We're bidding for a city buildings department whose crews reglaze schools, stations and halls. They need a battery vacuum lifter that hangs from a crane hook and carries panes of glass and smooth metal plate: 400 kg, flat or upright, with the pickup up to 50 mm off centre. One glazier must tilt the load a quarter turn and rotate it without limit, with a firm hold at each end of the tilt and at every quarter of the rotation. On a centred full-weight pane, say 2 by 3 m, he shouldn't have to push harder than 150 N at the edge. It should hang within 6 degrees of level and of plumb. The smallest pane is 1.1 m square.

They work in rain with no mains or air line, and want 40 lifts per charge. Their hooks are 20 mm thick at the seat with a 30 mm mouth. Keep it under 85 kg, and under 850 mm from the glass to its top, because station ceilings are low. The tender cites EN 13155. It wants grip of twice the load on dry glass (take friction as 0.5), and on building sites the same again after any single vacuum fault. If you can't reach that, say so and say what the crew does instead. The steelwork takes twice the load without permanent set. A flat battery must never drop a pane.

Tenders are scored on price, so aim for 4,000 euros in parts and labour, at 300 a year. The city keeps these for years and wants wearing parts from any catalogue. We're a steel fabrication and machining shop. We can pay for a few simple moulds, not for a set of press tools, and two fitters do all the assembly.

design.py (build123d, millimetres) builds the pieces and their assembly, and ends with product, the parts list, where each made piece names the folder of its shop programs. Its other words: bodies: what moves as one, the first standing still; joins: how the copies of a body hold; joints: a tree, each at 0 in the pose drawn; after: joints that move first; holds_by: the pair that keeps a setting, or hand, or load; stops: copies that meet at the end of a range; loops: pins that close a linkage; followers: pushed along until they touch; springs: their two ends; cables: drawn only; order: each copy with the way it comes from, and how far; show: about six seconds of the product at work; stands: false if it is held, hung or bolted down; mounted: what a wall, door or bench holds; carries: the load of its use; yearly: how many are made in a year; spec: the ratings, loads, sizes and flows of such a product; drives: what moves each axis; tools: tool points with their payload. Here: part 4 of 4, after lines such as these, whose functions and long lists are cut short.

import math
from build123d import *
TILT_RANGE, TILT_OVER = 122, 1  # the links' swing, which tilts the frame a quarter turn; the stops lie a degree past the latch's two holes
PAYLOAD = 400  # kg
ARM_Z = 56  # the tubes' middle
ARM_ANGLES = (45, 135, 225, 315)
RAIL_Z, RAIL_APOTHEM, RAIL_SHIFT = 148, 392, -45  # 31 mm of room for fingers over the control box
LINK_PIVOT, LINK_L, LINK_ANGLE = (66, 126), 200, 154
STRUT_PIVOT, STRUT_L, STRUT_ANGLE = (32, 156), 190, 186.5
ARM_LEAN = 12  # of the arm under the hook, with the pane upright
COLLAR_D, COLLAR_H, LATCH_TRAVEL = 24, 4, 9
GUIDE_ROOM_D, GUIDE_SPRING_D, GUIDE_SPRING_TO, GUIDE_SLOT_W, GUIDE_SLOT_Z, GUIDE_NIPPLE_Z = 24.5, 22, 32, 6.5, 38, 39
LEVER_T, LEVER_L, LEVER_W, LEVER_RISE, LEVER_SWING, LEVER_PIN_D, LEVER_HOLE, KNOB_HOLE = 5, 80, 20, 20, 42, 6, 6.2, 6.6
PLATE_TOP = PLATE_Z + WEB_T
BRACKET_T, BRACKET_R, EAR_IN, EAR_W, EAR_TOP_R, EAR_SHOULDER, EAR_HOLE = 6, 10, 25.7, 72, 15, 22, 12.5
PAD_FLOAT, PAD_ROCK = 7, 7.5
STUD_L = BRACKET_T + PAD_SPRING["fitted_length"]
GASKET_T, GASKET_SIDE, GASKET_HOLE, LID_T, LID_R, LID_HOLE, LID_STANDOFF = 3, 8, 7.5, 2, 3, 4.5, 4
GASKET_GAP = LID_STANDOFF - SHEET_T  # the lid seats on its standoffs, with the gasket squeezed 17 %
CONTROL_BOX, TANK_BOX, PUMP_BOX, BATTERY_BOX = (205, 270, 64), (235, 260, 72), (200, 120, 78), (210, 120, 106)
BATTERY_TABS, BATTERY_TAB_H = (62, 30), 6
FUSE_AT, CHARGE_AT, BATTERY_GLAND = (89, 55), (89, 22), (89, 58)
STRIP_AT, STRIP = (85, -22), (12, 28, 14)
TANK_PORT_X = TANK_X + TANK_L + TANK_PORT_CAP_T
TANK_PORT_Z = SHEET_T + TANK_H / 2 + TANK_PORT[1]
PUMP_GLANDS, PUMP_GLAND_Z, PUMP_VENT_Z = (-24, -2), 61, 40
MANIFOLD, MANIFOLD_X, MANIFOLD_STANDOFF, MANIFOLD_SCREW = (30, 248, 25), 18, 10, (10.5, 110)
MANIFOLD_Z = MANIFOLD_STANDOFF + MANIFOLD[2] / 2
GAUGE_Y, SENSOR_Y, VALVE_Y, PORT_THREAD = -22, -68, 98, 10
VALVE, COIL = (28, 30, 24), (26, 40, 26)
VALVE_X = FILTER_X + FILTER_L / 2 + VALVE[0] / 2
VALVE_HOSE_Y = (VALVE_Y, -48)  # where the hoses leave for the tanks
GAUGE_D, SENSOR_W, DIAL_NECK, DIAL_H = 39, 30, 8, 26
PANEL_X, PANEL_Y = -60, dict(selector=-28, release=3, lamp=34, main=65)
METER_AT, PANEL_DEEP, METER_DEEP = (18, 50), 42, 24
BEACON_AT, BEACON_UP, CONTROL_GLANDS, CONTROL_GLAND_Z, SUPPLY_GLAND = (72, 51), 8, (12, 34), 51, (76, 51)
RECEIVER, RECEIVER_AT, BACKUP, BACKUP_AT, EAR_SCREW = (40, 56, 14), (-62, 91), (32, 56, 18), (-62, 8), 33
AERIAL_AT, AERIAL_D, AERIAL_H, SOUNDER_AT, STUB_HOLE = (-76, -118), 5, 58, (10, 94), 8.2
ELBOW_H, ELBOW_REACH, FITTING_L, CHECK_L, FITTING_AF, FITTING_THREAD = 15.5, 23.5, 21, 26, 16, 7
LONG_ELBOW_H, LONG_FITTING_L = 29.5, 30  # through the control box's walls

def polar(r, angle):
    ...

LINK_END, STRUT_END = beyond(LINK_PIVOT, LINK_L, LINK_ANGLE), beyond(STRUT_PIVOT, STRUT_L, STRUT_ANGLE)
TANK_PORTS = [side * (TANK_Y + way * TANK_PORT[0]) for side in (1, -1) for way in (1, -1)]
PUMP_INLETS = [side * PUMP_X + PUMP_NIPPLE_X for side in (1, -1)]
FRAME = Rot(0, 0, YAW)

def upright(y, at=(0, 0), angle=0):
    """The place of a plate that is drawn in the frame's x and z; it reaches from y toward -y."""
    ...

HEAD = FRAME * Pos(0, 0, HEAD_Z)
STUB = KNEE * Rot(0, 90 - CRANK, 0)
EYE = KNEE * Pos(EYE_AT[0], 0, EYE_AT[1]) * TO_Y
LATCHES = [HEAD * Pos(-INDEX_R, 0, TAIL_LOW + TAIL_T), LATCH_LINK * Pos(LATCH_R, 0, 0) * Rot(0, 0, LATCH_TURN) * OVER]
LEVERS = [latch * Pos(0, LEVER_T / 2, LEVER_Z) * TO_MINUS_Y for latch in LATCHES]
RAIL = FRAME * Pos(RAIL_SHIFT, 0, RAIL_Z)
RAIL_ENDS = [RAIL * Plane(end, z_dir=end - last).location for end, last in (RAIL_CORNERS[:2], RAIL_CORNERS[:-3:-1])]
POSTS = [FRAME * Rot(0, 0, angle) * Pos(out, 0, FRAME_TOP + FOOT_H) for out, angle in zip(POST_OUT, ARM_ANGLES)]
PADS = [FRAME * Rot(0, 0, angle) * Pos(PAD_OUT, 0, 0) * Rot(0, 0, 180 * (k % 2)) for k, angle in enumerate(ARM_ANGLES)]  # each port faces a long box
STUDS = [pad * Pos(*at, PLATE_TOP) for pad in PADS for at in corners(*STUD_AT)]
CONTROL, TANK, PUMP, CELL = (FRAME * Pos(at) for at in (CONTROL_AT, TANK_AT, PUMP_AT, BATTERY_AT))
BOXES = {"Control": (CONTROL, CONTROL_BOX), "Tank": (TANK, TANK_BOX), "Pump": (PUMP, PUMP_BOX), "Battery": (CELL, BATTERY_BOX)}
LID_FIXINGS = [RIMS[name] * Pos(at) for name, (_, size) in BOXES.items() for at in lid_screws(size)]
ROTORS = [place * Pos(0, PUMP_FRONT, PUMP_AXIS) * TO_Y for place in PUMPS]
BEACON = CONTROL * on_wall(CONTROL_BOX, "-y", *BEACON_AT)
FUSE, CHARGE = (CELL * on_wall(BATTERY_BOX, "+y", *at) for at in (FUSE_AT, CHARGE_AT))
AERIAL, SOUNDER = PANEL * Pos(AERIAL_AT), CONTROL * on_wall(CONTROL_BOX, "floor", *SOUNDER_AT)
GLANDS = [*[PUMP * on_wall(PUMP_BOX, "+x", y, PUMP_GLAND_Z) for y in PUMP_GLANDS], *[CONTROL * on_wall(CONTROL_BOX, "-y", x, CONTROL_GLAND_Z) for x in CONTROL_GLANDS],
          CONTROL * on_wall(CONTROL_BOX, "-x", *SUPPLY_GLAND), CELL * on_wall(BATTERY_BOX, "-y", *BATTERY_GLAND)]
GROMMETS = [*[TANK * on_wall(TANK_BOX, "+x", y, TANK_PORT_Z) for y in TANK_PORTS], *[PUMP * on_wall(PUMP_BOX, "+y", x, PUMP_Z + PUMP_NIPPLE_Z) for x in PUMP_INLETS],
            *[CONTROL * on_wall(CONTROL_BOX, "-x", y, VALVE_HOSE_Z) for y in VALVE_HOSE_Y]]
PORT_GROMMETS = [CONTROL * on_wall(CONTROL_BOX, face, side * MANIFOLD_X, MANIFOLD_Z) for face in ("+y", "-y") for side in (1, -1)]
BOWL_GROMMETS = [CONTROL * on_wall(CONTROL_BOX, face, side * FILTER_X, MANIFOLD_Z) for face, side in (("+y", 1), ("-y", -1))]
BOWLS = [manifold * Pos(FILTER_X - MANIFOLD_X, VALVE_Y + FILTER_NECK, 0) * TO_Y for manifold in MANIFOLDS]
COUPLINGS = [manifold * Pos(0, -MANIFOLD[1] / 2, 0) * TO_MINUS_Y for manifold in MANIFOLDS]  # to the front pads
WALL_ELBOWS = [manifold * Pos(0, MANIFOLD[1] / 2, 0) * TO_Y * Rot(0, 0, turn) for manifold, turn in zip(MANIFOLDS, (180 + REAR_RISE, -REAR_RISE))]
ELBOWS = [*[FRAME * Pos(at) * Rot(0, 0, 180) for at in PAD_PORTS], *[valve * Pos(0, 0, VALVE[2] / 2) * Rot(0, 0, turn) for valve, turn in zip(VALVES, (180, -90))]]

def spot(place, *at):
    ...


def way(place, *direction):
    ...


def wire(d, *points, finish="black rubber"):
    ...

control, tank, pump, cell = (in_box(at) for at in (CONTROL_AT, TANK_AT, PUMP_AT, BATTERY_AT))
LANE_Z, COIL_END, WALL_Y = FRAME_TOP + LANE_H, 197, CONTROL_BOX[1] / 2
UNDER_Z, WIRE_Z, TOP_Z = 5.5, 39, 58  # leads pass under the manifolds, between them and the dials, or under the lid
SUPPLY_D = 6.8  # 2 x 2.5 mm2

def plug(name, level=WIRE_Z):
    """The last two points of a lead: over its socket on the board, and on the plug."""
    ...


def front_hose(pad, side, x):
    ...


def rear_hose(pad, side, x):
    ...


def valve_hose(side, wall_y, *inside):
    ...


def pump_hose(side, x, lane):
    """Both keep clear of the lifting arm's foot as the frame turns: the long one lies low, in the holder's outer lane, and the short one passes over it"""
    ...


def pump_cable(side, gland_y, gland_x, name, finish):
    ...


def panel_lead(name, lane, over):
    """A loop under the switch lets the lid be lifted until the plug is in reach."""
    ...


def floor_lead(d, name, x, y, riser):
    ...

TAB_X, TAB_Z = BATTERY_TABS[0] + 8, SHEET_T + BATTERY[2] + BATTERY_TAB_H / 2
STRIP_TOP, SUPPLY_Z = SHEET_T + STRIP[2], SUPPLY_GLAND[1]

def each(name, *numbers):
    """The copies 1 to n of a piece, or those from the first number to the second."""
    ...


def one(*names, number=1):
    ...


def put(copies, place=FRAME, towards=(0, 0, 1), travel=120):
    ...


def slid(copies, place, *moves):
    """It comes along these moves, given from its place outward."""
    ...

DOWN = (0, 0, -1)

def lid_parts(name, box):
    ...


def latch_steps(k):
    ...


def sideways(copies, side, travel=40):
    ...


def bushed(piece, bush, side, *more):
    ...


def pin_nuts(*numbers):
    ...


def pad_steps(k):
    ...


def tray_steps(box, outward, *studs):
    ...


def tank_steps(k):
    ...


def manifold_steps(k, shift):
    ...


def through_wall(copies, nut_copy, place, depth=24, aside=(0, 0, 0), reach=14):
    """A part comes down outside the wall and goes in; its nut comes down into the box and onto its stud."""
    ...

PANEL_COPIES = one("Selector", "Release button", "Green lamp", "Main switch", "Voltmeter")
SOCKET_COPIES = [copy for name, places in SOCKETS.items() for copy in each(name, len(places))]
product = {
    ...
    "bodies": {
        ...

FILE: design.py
        "frame": [*one("Centre plate", "Spindle", "Bearing shims", "Tab washer", "Bearing nut", "Index ring", "Handrail", "Battery", "Fuse holder", "Fuse nut", "Charge socket", "Charge nut", "Terminal strip",
                       "Battery clamp", "Tank clamp", "Pump carrier", "Beacon base", "Beacon lens", "Receiver", "Aerial", "Sounder", "Backup battery", "Charge cap", "Relay board"), *PANEL_COPIES, *SOCKET_COPIES,
                  *[f"{box} {part}-1" for box in BOXES for part in ("tray", "gasket", "lid")], *each("Dowel", 5, 6), *each("Elbow", 5, 6),
                  *[copy for name in ("Bearing cone", "Rail plug", "Battery spacer", "Tank spacer", "Tank tube", "Tank cap", "Tank port cap", "Hose fitting", "Check valve", "Pump body",
                                      "Pump motor", "Manifold", "Filter", "Valve body", "Valve coil", "Gauge case", "Gauge dial", "Vacuum switch", "Hose coupling", "Coupling elbow",
                                      "Filter bowl", "Bowl grommet", "Aerial nut")
                    for copy in each(name, 2)],
                  *[copy for name in ("Frame side", "Pad arm", "Ring screw", "Rail foot", "Rail post", "Rail screw", "Mount bolt", "Mount washer", "Mount nut", "Hose holder", "Holder screw", "Clamp standoff",
                                      "Clamp screw", "Foam pad", "Buffer stud", "Buffer plate", "Buffer rubber", "Buffer top", "Carrier nut", "Port grommet") for copy in each(name, 4)],
                  *each("Lid standoff", len(LID_FIXINGS)), *each("Lid screw", len(LID_FIXINGS)), *each("Cable gland", len(GLANDS)), *each("Gland nut", len(GLANDS) + 1), *each("Grommet", len(GROMMETS)),
                  *each("Pump screw", 8), *each("Panel nut", 5), *each("Floor standoff", 5), *each("Floor screw", 5), *each("Board screw", 6), *each("Board standoff", 6),
                  *each("Manifold standoff", 8), *each("Manifold screw", 8), *each("Vent membrane", 3)],
        "rotor A": ["Pump rotor-1"], "rotor B": ["Pump rotor-2"],
        **{f"bracket {k}": [f"Pad bracket-{k}", *each("Pad spring", 4 * k - 3, 4 * k)] for k in range(1, 5)},
        **{f"pad {k}": [*one("Pad plate", "Sealing ring", "Pad face", "Pad screen", "Elbow", number=k), *[copy for name in ("Pad stud", "Stud seal", "Stud screw") for copy in each(name, 4 * k - 3, 4 * k)]]
           for k in range(1, 5)},
    },
    "joins": [
        # MAG fillet welds all round, with legs of 4 mm, 6 mm between foot cheeks and lifting bar, and 2 mm on sheet and rail;
        # the tanks' seams are tight TIG welds. No beads are drawn
        # Screws without a lock nut are set in threadlocker. Port threads and the bearing cap are made up with anaerobic sealant, which also
        # keeps valves, gauges and vacuum switches turned as drawn. Neither is listed as a join
        *[[a, b, "weld"] for a, b in (("Lifting bar-1", "Head tube-1"), ("Head cap-1", "Head tube-1"), ("Spindle-1", "Centre plate-1"))],
        *[[f"{a}-{k}", b, "weld"] for k in (1, 2) for a, b in (("Eye cheek", "Lifting bar-1"), ("Eye cheek", "Head tube-1"), ("Foot cheek", "Lifting bar-1"), ("Foot cheek", "Foot boss-1"),
                                                             ("Tank cap", f"Tank tube-{k}"), ("Tank port cap", f"Tank tube-{k}"))],
        *[[f"{a}-{k}", b, "weld"] for k in range(1, 5) for a, b in (("Frame side", "Centre plate-1"), ("Pad arm", "Centre plate-1"), ("Pad arm", f"Frame side-{k}"),
                                                                  ("Pad arm", f"Frame side-{(k - 2) % 4 + 1}"), ("Rail foot", f"Pad arm-{k}"), ("Rail post", "Handrail-1"))],
        *[[f"{box} tray-1", f"Frame side-{k}", "weld"] for k, box in enumerate(("Battery", "Tank", "Pump", "Control"), 1)],
        *[[f"{a}-{k}", b, "press"] for k in (1, 2) for a, b in (("Stop pin", "Quadrant-1"), ("Bearing cup", "Head-1"), ("Lever pin", f"Latch bolt-{k}"), ("Lever stop", f"Latch lever-{k}"),
                                                            ("Gauge dial", f"Gauge case-{k}"), ("Rail plug", "Handrail-1"))],
        *[[f"Tilt bush-{k}", seat, "press"] for k, seat in enumerate(("Quadrant-1", "Side plate-1", "Foot boss-1", "Foot boss-1", *each("Foot cheek", 2), *each("Tilt strut", 2)), 1)],
        *[[copy, "Head-1", "press"] for copy in each("Dowel", 4)], *[[copy, "Centre plate-1", "press"] for copy in each("Dowel", 5, 6)],
        ["Shaft seal-1", "Head-1", "press"], ["Charge cap-1", "Charge socket-1", "press"],
        *[[f"Vent membrane-{k}", f"{box} tray-1", "glue"] for k, box in enumerate(("Control", "Pump", "Battery"), 1)],
        *[[f"{name}-{k}", f"Pad plate-{k}", "glue"] for k in range(1, 5) for name in ("Pad face", "Pad screen")],
        *[[f"{box} gasket-1", f"{box} lid-1", "glue"] for box in BOXES],
        *[[copy, f"{box} clamp-1", "glue"] for box, copies in (("Battery", each("Foam pad", 2)), ("Tank", each("Foam pad", 3, 4))) for copy in copies],
        *[[copy, f"{box} tray-1", "press"] for box in BOXES for copy in lid_parts("Lid standoff", box)],
        *[[copy, f"{box} tray-1", "press"] for box, copies in (("Control", each("Board standoff", 6) + each("Floor standoff", 4) + each("Manifold standoff", 8)),
                                                               ("Battery", each("Clamp standoff", 2) + ["Floor standoff-5"]),
                                                               ("Tank", each("Clamp standoff", 3, 4)), ("Pump", each("Buffer stud", 4))) for copy in copies],
        *[[copy, "Relay board-1", "solder"] for copy in SOCKET_COPIES],
    ],
    "joints": [
        {"name": "swing", "type": "hinge", "on": "hook", "moves": "lifting arm", "at": spot(EYE), "axis": way(EYE, 0, 0, 1), "holds_by": "load"},
        *[{"name": name, "type": "hinge", "on": "lifting arm", "moves": name, "at": spot(upright(0, at)), "axis": way(HEAD, 0, -1, 0)} for name, at in (("links", LINK_END), ("struts", STRUT_END))],
        {"name": "tilt", "type": "hinge", "on": "links", "moves": "head", "at": spot(upright(0, LINK_PIVOT)), "axis": way(HEAD, 0, -1, 0), "range": [-TILT_OVER, TILT_RANGE + TILT_OVER],
         "after": {"tilt lever": LEVER_SWING}, "holds_by": ["Latch bolt-2", "Quadrant-1"]},
        {"name": "rotation", "type": "hinge", "on": "head", "moves": "frame", "at": spot(HEAD), "axis": [0, 0, 1],
         "after": {"index lever": LEVER_SWING}, "holds_by": ["Latch bolt-1", "Index ring-1"]},
        *[joint for name, on, latch, lever in zip(("index", "tilt"), ("head", "links"), LATCHES, LEVERS) for joint in (
            {"name": f"{name} bolt", "type": "slide", "on": on, "moves": f"{name} bolt", "at": spot(latch), "axis": way(latch, 0, 0, 1), "range": [0, LATCH_TRAVEL]},
            {"name": f"{name} lever", "type": "hinge", "on": f"{name} bolt", "moves": f"{name} lever", "at": spot(lever, 0, 0, LEVER_T / 2), "axis": way(lever, 0, 0, 1),
             "range": [0, LEVER_SWING], "holds_by": "hand"})],
        *[{"name": f"pump {name}", "type": "hinge", "on": "frame", "moves": f"rotor {name}", "at": spot(rotor), "axis": way(rotor, 0, 0, 1)} for name, rotor in zip("AB", ROTORS)],
        *[joint for k, pad in enumerate(PADS, 1) for joint in (
            {"name": f"rock {k}", "type": "hinge", "on": "frame", "moves": f"bracket {k}", "at": spot(pad, 0, 0, ARM_Z), "axis": way(pad, 0, 1, 0), "range": [-PAD_ROCK, PAD_ROCK], "holds_by": "load"},
            {"name": f"float {k}", "type": "slide", "on": f"bracket {k}", "moves": f"pad {k}", "at": spot(pad, 0, 0, PLATE_TOP), "axis": [0, 0, -1], "range": [0, PAD_FLOAT]})],
    ],
    "loops": [{"between": ["struts", "head"], "at": spot(upright(0, STRUT_PIVOT)), "axis": way(HEAD, 0, -1, 0)}],
    "stops": [
        *[{"joint": "tilt", "at": at, "between": [f"Stop pin-{k}", "Latch link-1"]} for k, at in enumerate((-TILT_OVER, TILT_RANGE + TILT_OVER), 1)],
        *[{"joint": f"{name} bolt", "at": at, "between": [f"Latch bolt-{k}", other]} for k, name, seat in ((1, "index", "Head-1"), (2, "tilt", "Latch link-1"))
          for at, other in ((0, seat), (LATCH_TRAVEL, f"Latch guide-{k}"))],
        *[{"joint": f"{name} lever", "at": at, "between": one("Lever stop", "Latch bolt", number=k)} for k, name in ((1, "index"), (2, "tilt")) for at in (0, LEVER_SWING)],
        *[{"joint": f"float {k}", "at": at, "between": [other, f"Pad bracket-{k}"]} for k in range(1, 5) for at, other in ((0, f"Pad plate-{k}"), (PAD_FLOAT, f"Pad stud-{4 * k}"))],
    ],
    "followers": [{"joint": f"{name} bolt", "between": one("Latch lever", "Latch guide", number=k), "toward": -1} for k, name in ((1, "index"), (2, "tilt"))],
    "springs": [
        *[{"copy": f"Latch spring-{k}", "from": [f"{name} bolt", spot(latch, 0, 0, COLLAR_H)], "to": [on, spot(latch, 0, 0, GUIDE_SPRING_TO)]}
          for k, name, on, latch in zip((1, 2), ("index", "tilt"), ("head", "links"), LATCHES)],
        *[{"copy": f"Pad spring-{k + 1}", "from": [f"bracket {k // 4 + 1}", spot(stud, 0, 0, BRACKET_T)], "to": [f"pad {k // 4 + 1}", spot(stud, 0, 0, STUD_L)]} for k, stud in enumerate(STUDS)],
    ],
    # Tilt and rotation are turned by hand; the only motors are the pumps', 3000 rpm.
    "drives": [{"joint": f"pump {name}", "by": one("Pump motor", "Pump rotor", number=k), "rated": 0.09, "peak": 0.4, "speed": 18000} for k, name in enumerate("AB", 1)],
    "tools": [{"on": f"Pad plate-{k}", "at": spot(pad), "payload_kg": PAYLOAD / 4} for k, pad in enumerate(PADS, 1)],
    "carries": [{"on": each("Pad plate", 4), "newtons": round(PAYLOAD * 9.81)}],
    # Vacuum: circuit A serves pads 2 and 4, circuit B pads 1 and 3. Each runs pad screen - elbow - coiled hose - manifold with gauge and switch - filter -
    # 3/2 valve - tank - check valve - pump. No fitting seals itself, so a lost hose shows at once. The valves are bistable: one pulse joins pads and tanks,
    # the other shuts the tanks and vents the pads, and without current they stay as they are.
    # Supply: 12 V from the 12 Ah battery, 8 A running and 31 A while both pumps start: battery - time-lag fuse 25 A - terminal block - 2 x 2.5 mm2 cable - J1 - main switch on J2.
    #   The charger's 3 A come in at the GX16 socket, through a 5 A fuse in the terminal block. Reserve: a 9 V block on J15, for the alarm alone, 0.15 A.
    #   Pumps A and B, 3.5 A each and 15.6 A stalled: each has its own 7.5 A fuse (F2, F3), a MOSFET (Q1, Q2) and 2 x 1 mm2 from J3 and J4. Output 1 of the
    #   circuit's vacuum switch (J12, J13) stops its pump at -75 kPa and frees it at -70; with the switch unplugged the pump runs.
    #   The 2 A fuse F1 feeds the rest. Suction is a pulse from the selector (J8) or the radio (J14). Release needs selector and button (J6) held together, or
    #   two radio channels in series. Either pulse throws the valves (J10, J9, 0.35 A each) and the latching relay K4, which in suction frees the pumps and arms the alarm.
    #   The green lamp (J5) needs K1, K2 and K3 all drawn: output 2 of both vacuum switches, closed below -65 kPa, and a battery over 11 V. If any drops, or a
    #   fuse, plug or the main switch cuts the supply, beacon (J11) and sounder (J16) go on, fed from the reserve if need be. The voltmeter is on J7.
    #   Battery and main switch lie in series, so their two XT60 plugs work either way round; every other pin-out has a plug of its own.
    #   Each lead is drawn as one cable with all its cores, and the pumps' exhausts blow into their box
    #   The main switch cuts pumps and valves, which leaves the pads as they are. Nothing electric crosses tilt or rotation.
    "cables": [
        front_hose(4, -1, MANIFOLD_X), front_hose(1, 1, -MANIFOLD_X), rear_hose(2, 1, MANIFOLD_X), rear_hose(3, -1, -MANIFOLD_X),
        valve_hose(1, VALVE_HOSE_Y[0], (VALVE_X - ELBOW_REACH, VALVE_Y)), valve_hose(-1, VALVE_HOSE_Y[1], (-VALVE_X, VALVE_HOSE_Y[1]), (-VALVE_X, ELBOW_REACH - VALVE_Y)),
        pump_hose(1, PUMP_INLETS[0], 156), pump_hose(-1, PUMP_INLETS[1], 166),
        pump_cable(1, PUMP_GLANDS[1], CONTROL_GLANDS[0], "pump_a", "light grey plastic"), pump_cable(-1, PUMP_GLANDS[0], CONTROL_GLANDS[1], "pump_b", "black rubber"),
        # The supply cable keeps to the frame's corner, 35 mm outside the circle that the index latch sweeps
        wire(SUPPLY_D, cell(STRIP_AT[0], STRIP_AT[1] - 8, STRIP_TOP), cell(STRIP_AT[0] + 4, STRIP_AT[1] - 8, BATTERY_GLAND[1]), cell(BATTERY_GLAND[0], -100, BATTERY_GLAND[1]),
             control(-140, *SUPPLY_GLAND), control(-84, *SUPPLY_GLAND), control(-64, 88, SUPPLY_Z), control(44, 88, SUPPLY_Z), *plug("battery", SUPPLY_Z + 2)),
        wire(3, cell(TAB_X, BATTERY_TABS[1], TAB_Z), cell(FUSE_AT[0] - 6, BATTERY_TABS[1], TAB_Z), cell(FUSE_AT[0], BATTERY_TABS[1], FUSE_AT[1] + 6), finish="red plastic"),
        wire(3, cell(FUSE_AT[0], 18, FUSE_AT[1]), cell(FUSE_AT[0], STRIP_AT[1] + 12, FUSE_AT[1]), cell(STRIP_AT[0], STRIP_AT[1] + 8, STRIP_TOP), finish="red plastic"),
        wire(3, cell(TAB_X, -BATTERY_TABS[1], TAB_Z), cell(101, -BATTERY_TABS[1], TAB_Z - 4), cell(101, STRIP_AT[1], 8), cell(STRIP_AT[0] + STRIP[0] / 2, STRIP_AT[1], 8)),
        wire(4, cell(CHARGE_AT[0], 50, CHARGE_AT[1]), cell(CHARGE_AT[0] + 2, 30, CHARGE_AT[1]), cell(CHARGE_AT[0] + 2, 4, 9), cell(STRIP_AT[0] + 4, STRIP_AT[1] + STRIP[1] / 2, 9)),
        wire(SUPPLY_D, control(PANEL_X, PANEL_Y["main"] + 11, WIRE_Z), control(PANEL_X, 121, WIRE_Z), control(48, 121, WIRE_Z), control(48, 70, WIRE_Z), *plug("main", SUPPLY_Z + 3)),
        panel_lead("lamp", PANEL_Y["lamp"], 42), panel_lead("release", PANEL_Y["release"], 38), panel_lead("selector", -36, 35),
        wire(3, control(METER_AT[0] + 11, METER_AT[1], TOP_Z), control(42, METER_AT[1], TOP_Z), *plug("meter", TOP_Z)),
        wire(4, control(MANIFOLD_X + SENSOR_W / 2, SENSOR_Y, TOP_Z), control(50, SENSOR_Y, TOP_Z), *plug("sensor_a", TOP_Z)),
        wire(4, control(SENSOR_W / 2 - MANIFOLD_X, 6 - SENSOR_Y, TOP_Z), control(38, 6 - SENSOR_Y, TOP_Z), control(50, 10, TOP_Z + 4), *plug("sensor_b", TOP_Z + 4)),
        wire(3, control(VALVE_X, 62, MANIFOLD_Z + COIL[2] / 2), control(VALVE_X, 62, TOP_Z), control(92, 30, TOP_Z), *plug("valve_a", TOP_Z)),
        wire(3, control(COIL[0] / 2 - VALVE_X, -47, 28), control(-45, -47, 28), control(-37, -47, WIRE_Z), control(36, -47, WIRE_Z), *plug("valve_b")),
        wire(3, control(BEACON_AT[0], 8 - WALL_Y, BEACON_AT[1]), *plug("beacon", BEACON_AT[1])),
        floor_lead(4, "radio", RECEIVER_AT[0] + RECEIVER[0] / 2, 70, (42, 70)), floor_lead(3, "backup", BACKUP_AT[0] + BACKUP[0] / 2, -8, (39, -8)),
        floor_lead(3, "sounder", SOUNDER_AT[0] + 4, SOUNDER_AT[1], (42, 78)),
        wire(2, control(*AERIAL_AT, CONTROL_BOX[2] + GASKET_GAP + LID_T - 9), control(*AERIAL_AT, 44), control(-96, -112, 40), control(-96, -90, 8),
             control(-96, RECEIVER_AT[1], 8), control(RECEIVER_AT[0] - RECEIVER[0] / 2, RECEIVER_AT[1], 8)),
    ],
    "order": [
        {"put": ["Centre plate-1"]}, put(["Spindle-1"], towards=DOWN),
        *[put([f"Frame side-{k}"], towards=polar(1, angle + 45), travel=60) for k, angle in enumerate(ARM_ANGLES, 1)],
        *[put([f"Pad arm-{k}"], towards=polar(1, angle)) for k, angle in enumerate(ARM_ANGLES, 1)],
        put(each("Rail foot", 4)),
        *tray_steps("Control", (1, 0, 0), each("Board standoff", 6), each("Floor standoff", 4), each("Manifold standoff", 8)), *tray_steps("Tank", (-1, 0, 0), each("Clamp standoff", 3, 4)),
        *tray_steps("Pump", (0, -1, 0), each("Buffer stud", 4)), *tray_steps("Battery", (0, 1, 0), each("Clamp standoff", 2), ["Floor standoff-5"]),
        put(each("Dowel", 5, 6)), put(["Index ring-1"]), put(each("Ring screw", 4)), put(each("Hose holder", 4), travel=20), put(each("Holder screw", 4), travel=30),
        {"group": "head", "steps": [
            {"put": ["Head-1"]}, put(["Circlip-1"], travel=50), put(one("Bearing cup", "Bearing cone"), towards=DOWN, travel=60), put(["Shaft seal-1"], towards=DOWN, travel=20),
            put(["Bearing shims-1"], travel=60), put(one("Bearing cup", "Bearing cone", number=2), travel=60)]},
        put(["@head"]), put(["Tab washer-1"]), put(["Bearing nut-1"]), put(["Bearing cap-1"]), put([*each("Cap screw", 4), "Grease nipple-3"]), *latch_steps(1),
        {"group": "lifting arm", "steps": [
            {"put": ["Lifting bar-1"]}, sideways(["Foot cheek-1"], 1), sideways(["Foot cheek-2"], -1), sideways(["Foot boss-1"], 1, 110), put(["Head tube-1"], STUB), put(["Head cap-1"], STUB),
            put(["Eye cheek-1"], EYE), put(["Eye cheek-2"], EYE, DOWN),
            sideways(["Tilt bush-3", "Tilt bush-5"], 1), sideways(["Tilt bush-4", "Tilt bush-6"], -1), sideways(["Tilt pin-2", "Strut pin-1"], 1, 170),
            *bushed("Tilt strut-1", 7, 1), sideways(["Heel pin-1"], -1), *bushed("Tilt strut-2", 8, -1), *pin_nuts(5, 6),
            *bushed("Quadrant-1", 1, 1, *each("Stop pin", 2)), sideways(["Tilt pin-1"], -1, 50), *bushed("Side plate-1", 2, -1),
            sideways(["Latch link-1"], 1), sideways(["Tilt link-1"], -1), *pin_nuts(1, 2, 3, 4)]},
        put(["@lifting arm"], travel=220),
        *[sideways(copies[first::2], side) for copies in (each("Dowel", 4), each("Side screw", 8)) for first, side in ((0, 1), (1, -1))], *latch_steps(2),
        put(["Hook spool-1"], travel=60), put(["Eye pin-1"], EYE, DOWN, 100), put(["Eye washer-1"], EYE, travel=30), put(["Eye nut-1"], EYE, travel=30), put(["Split pin-1"], EYE, (-1, 0, 0), 35),
        *[put([f"{name}-{k}"], place, travel=10) for name, places in (("Grommet", GROMMETS), ("Bowl grommet", BOWL_GROMMETS)) for k, place in enumerate(places, 1)],
        *[slid([f"Vent membrane-{k}"], FRAME, aside, (0, 0, 110)) for k, aside in enumerate(((0, 0, 5), (25, 0, 0), (40, 0, 0)), 1)],
        *tank_steps(1), *tank_steps(2), put(each("Tank spacer", 2)),
        {"group": "tank clamp", "steps": [{"put": ["Tank clamp-1"]}, put(each("Foam pad", 3, 4), towards=DOWN, travel=20)]},
        slid(["@tank clamp"], TANK, (0, 0, 2), (4, 0, 0), (0, 0, 60)), put(each("Clamp screw", 3, 4)),
        *[put(one("Buffer plate", "Buffer rubber", "Buffer top", number=k)) for k in range(1, 5)],
        {"group": "pumps", "steps": [{"put": ["Pump carrier-1"]}, *[put(one("Pump body", "Pump motor", "Pump rotor", number=k), travel=20) for k in (1, 2)], put(each("Pump screw", 8), towards=DOWN, travel=20)]},
        put(["@pumps"]), put(each("Carrier nut", 4)),
        put(["Sounder-1"], SOUNDER, travel=20), put(["Aerial nut-2"]), put(one("Receiver", "Backup battery")), put(each("Floor screw", 4)),
        {"group": "board", "steps": [{"put": ["Relay board-1"]}, put(SOCKET_COPIES, travel=20)]}, slid(["@board"], CONTROL, (0, 0, 2), (-16, 0, 0), (0, 0, 90)), put(each("Board screw", 6)),
        *manifold_steps(2, 15), *manifold_steps(1, -4.5), *[put(one("Gauge case", "Gauge dial", number=k), travel=50) for k in (1, 2)], put(each("Vacuum switch", 2), travel=50),
        *[put([f"{name}-{k}"], place, travel=30) for name, places in (("Port grommet", PORT_GROMMETS), ("Hose coupling", COUPLINGS), ("Coupling elbow", WALL_ELBOWS), ("Filter bowl", BOWLS))
          for k, place in enumerate(places, 1)],
        *[step for k, place in enumerate(GLANDS[:-1], 1) for step in through_wall([f"Cable gland-{k}"], f"Gland nut-{k}", place, depth=20)],
        *through_wall([f"Cable gland-{len(GLANDS)}"], f"Gland nut-{len(GLANDS)}", GLANDS[-1], aside=(-20, 0, 0)),
        *through_wall(one("Beacon base", "Beacon lens"), f"Gland nut-{len(GLANDS) + 1}", BEACON),
        slid(["Terminal strip-1"], CELL, (0, 0, 25), (-10, 0, 0), (0, 0, 100)), put(["Floor screw-5"]),
        *through_wall(["Charge socket-1"], "Charge nut-1", CHARGE, aside=(-20, 0, 0)), *through_wall(["Fuse holder-1"], "Fuse nut-1", FUSE, depth=45, aside=(-20, 0, 0), reach=46),
        put(["Charge cap-1"], CHARGE, travel=15), put(each("Battery spacer", 2)), put(["Battery-1"]),
        {"group": "battery clamp", "steps": [{"put": ["Battery clamp-1"]}, put(each("Foam pad", 2), towards=DOWN, travel=20)]}, put(["@battery clamp"]), put(each("Clamp screw", 2)),
        {"group": "panel", "steps": [{"put": ["Control lid-1"]}, put(["Control gasket-1"], towards=DOWN, travel=20), put([*PANEL_COPIES, "Aerial-1"], travel=50),
                                     put([*each("Panel nut", 5), "Aerial nut-1"], towards=DOWN, travel=50)]},
        put(["@panel"], travel=60),
        *[step for box, outward in (("Tank", (-300, 0)), ("Pump", (0, -300)), ("Battery", (0, 300))) for step in (
            {"group": f"{box} cover", "steps": [{"put": [f"{box} lid-1"]}, put([f"{box} gasket-1"], towards=DOWN, travel=20)]}, slid([f"@{box} cover"], FRAME, (0, 0, 10), (*outward, 0)))],
        put(each("Lid screw", len(LID_FIXINGS)), travel=20),
        *[step for k in range(1, 5) for step in pad_steps(k)],
        {"group": "rail", "steps": [{"put": ["Handrail-1"]}, put(each("Rail post", 4), towards=DOWN, travel=20), *[put([f"Rail plug-{k}"], end, travel=20) for k, end in enumerate(RAIL_ENDS, 1)]]},
        put(["@rail"], travel=700), *[put([f"Rail screw-{k}"], post, (1, 0, 0), 20) for k, post in enumerate(POSTS, 1)],
    ],
    "show": [
        {"move": {"pump A": 1440, "pump B": 1440, **{f"float {k}": PAD_FLOAT for k in range(1, 5)}}, "seconds": 0.6},
        {"move": {"tilt lever": LEVER_SWING}, "seconds": 0.3},
        {"move": {"tilt": TILT_RANGE, "swing": ARM_LEAN, **{f"float {k}": 0 for k in range(1, 5)}}, "seconds": 1.8},
        {"move": {"tilt lever": 0}, "seconds": 0.3},
        {"move": {"index lever": LEVER_SWING}, "seconds": 0.3},
        {"move": {"rotation": 180}, "seconds": 2.5},
        {"move": {"index lever": 0}, "seconds": 0.3},
    ],
    "spec": {
        "grams": 78000, "volts": 12, "watts": 96,
        # The rating with the load's centre off by 50 mm, on the nearest pad and about the spindle; 150 mm about the tilt axis; a hand on the rail.
        "loads": [{"on": "Pad plate-1", "newtons": 1200, "way": [0, 0, -1]}, {"joint": "rotation", "newton_metres": 200}, {"joint": "tilt", "newton_metres": 590},
                  {"on": "Handrail-1", "newtons": 300, "way": [0, 0, -1], "at": spot(RAIL, RAIL_APOTHEM, 0, 0)}, {"in": "Tank tube-1", "bar": 0.85}],
        "flows": [{"of": "air", "bar": 0.85, "bore": 4, "in": start, "out": end} for start, end in (
            (spot(ELBOWS[0], 0, 0, -FITTING_THREAD - 1), spot(ELBOWS[0], ELBOW_REACH - 2, 0, ELBOW_H)),
            (spot(COUPLINGS[0], 0, 0, LONG_FITTING_L - 2), spot(ELBOWS[4], ELBOW_REACH - 2, 0, ELBOW_H)),
            (spot(TANK, TANK_PORT_X + FITTING_L - 2, TANK_PORTS[0], TANK_PORT_Z), spot(TANK, TANK_PORT_X + CHECK_L - 2, TANK_PORTS[1], TANK_PORT_Z)))]},
}
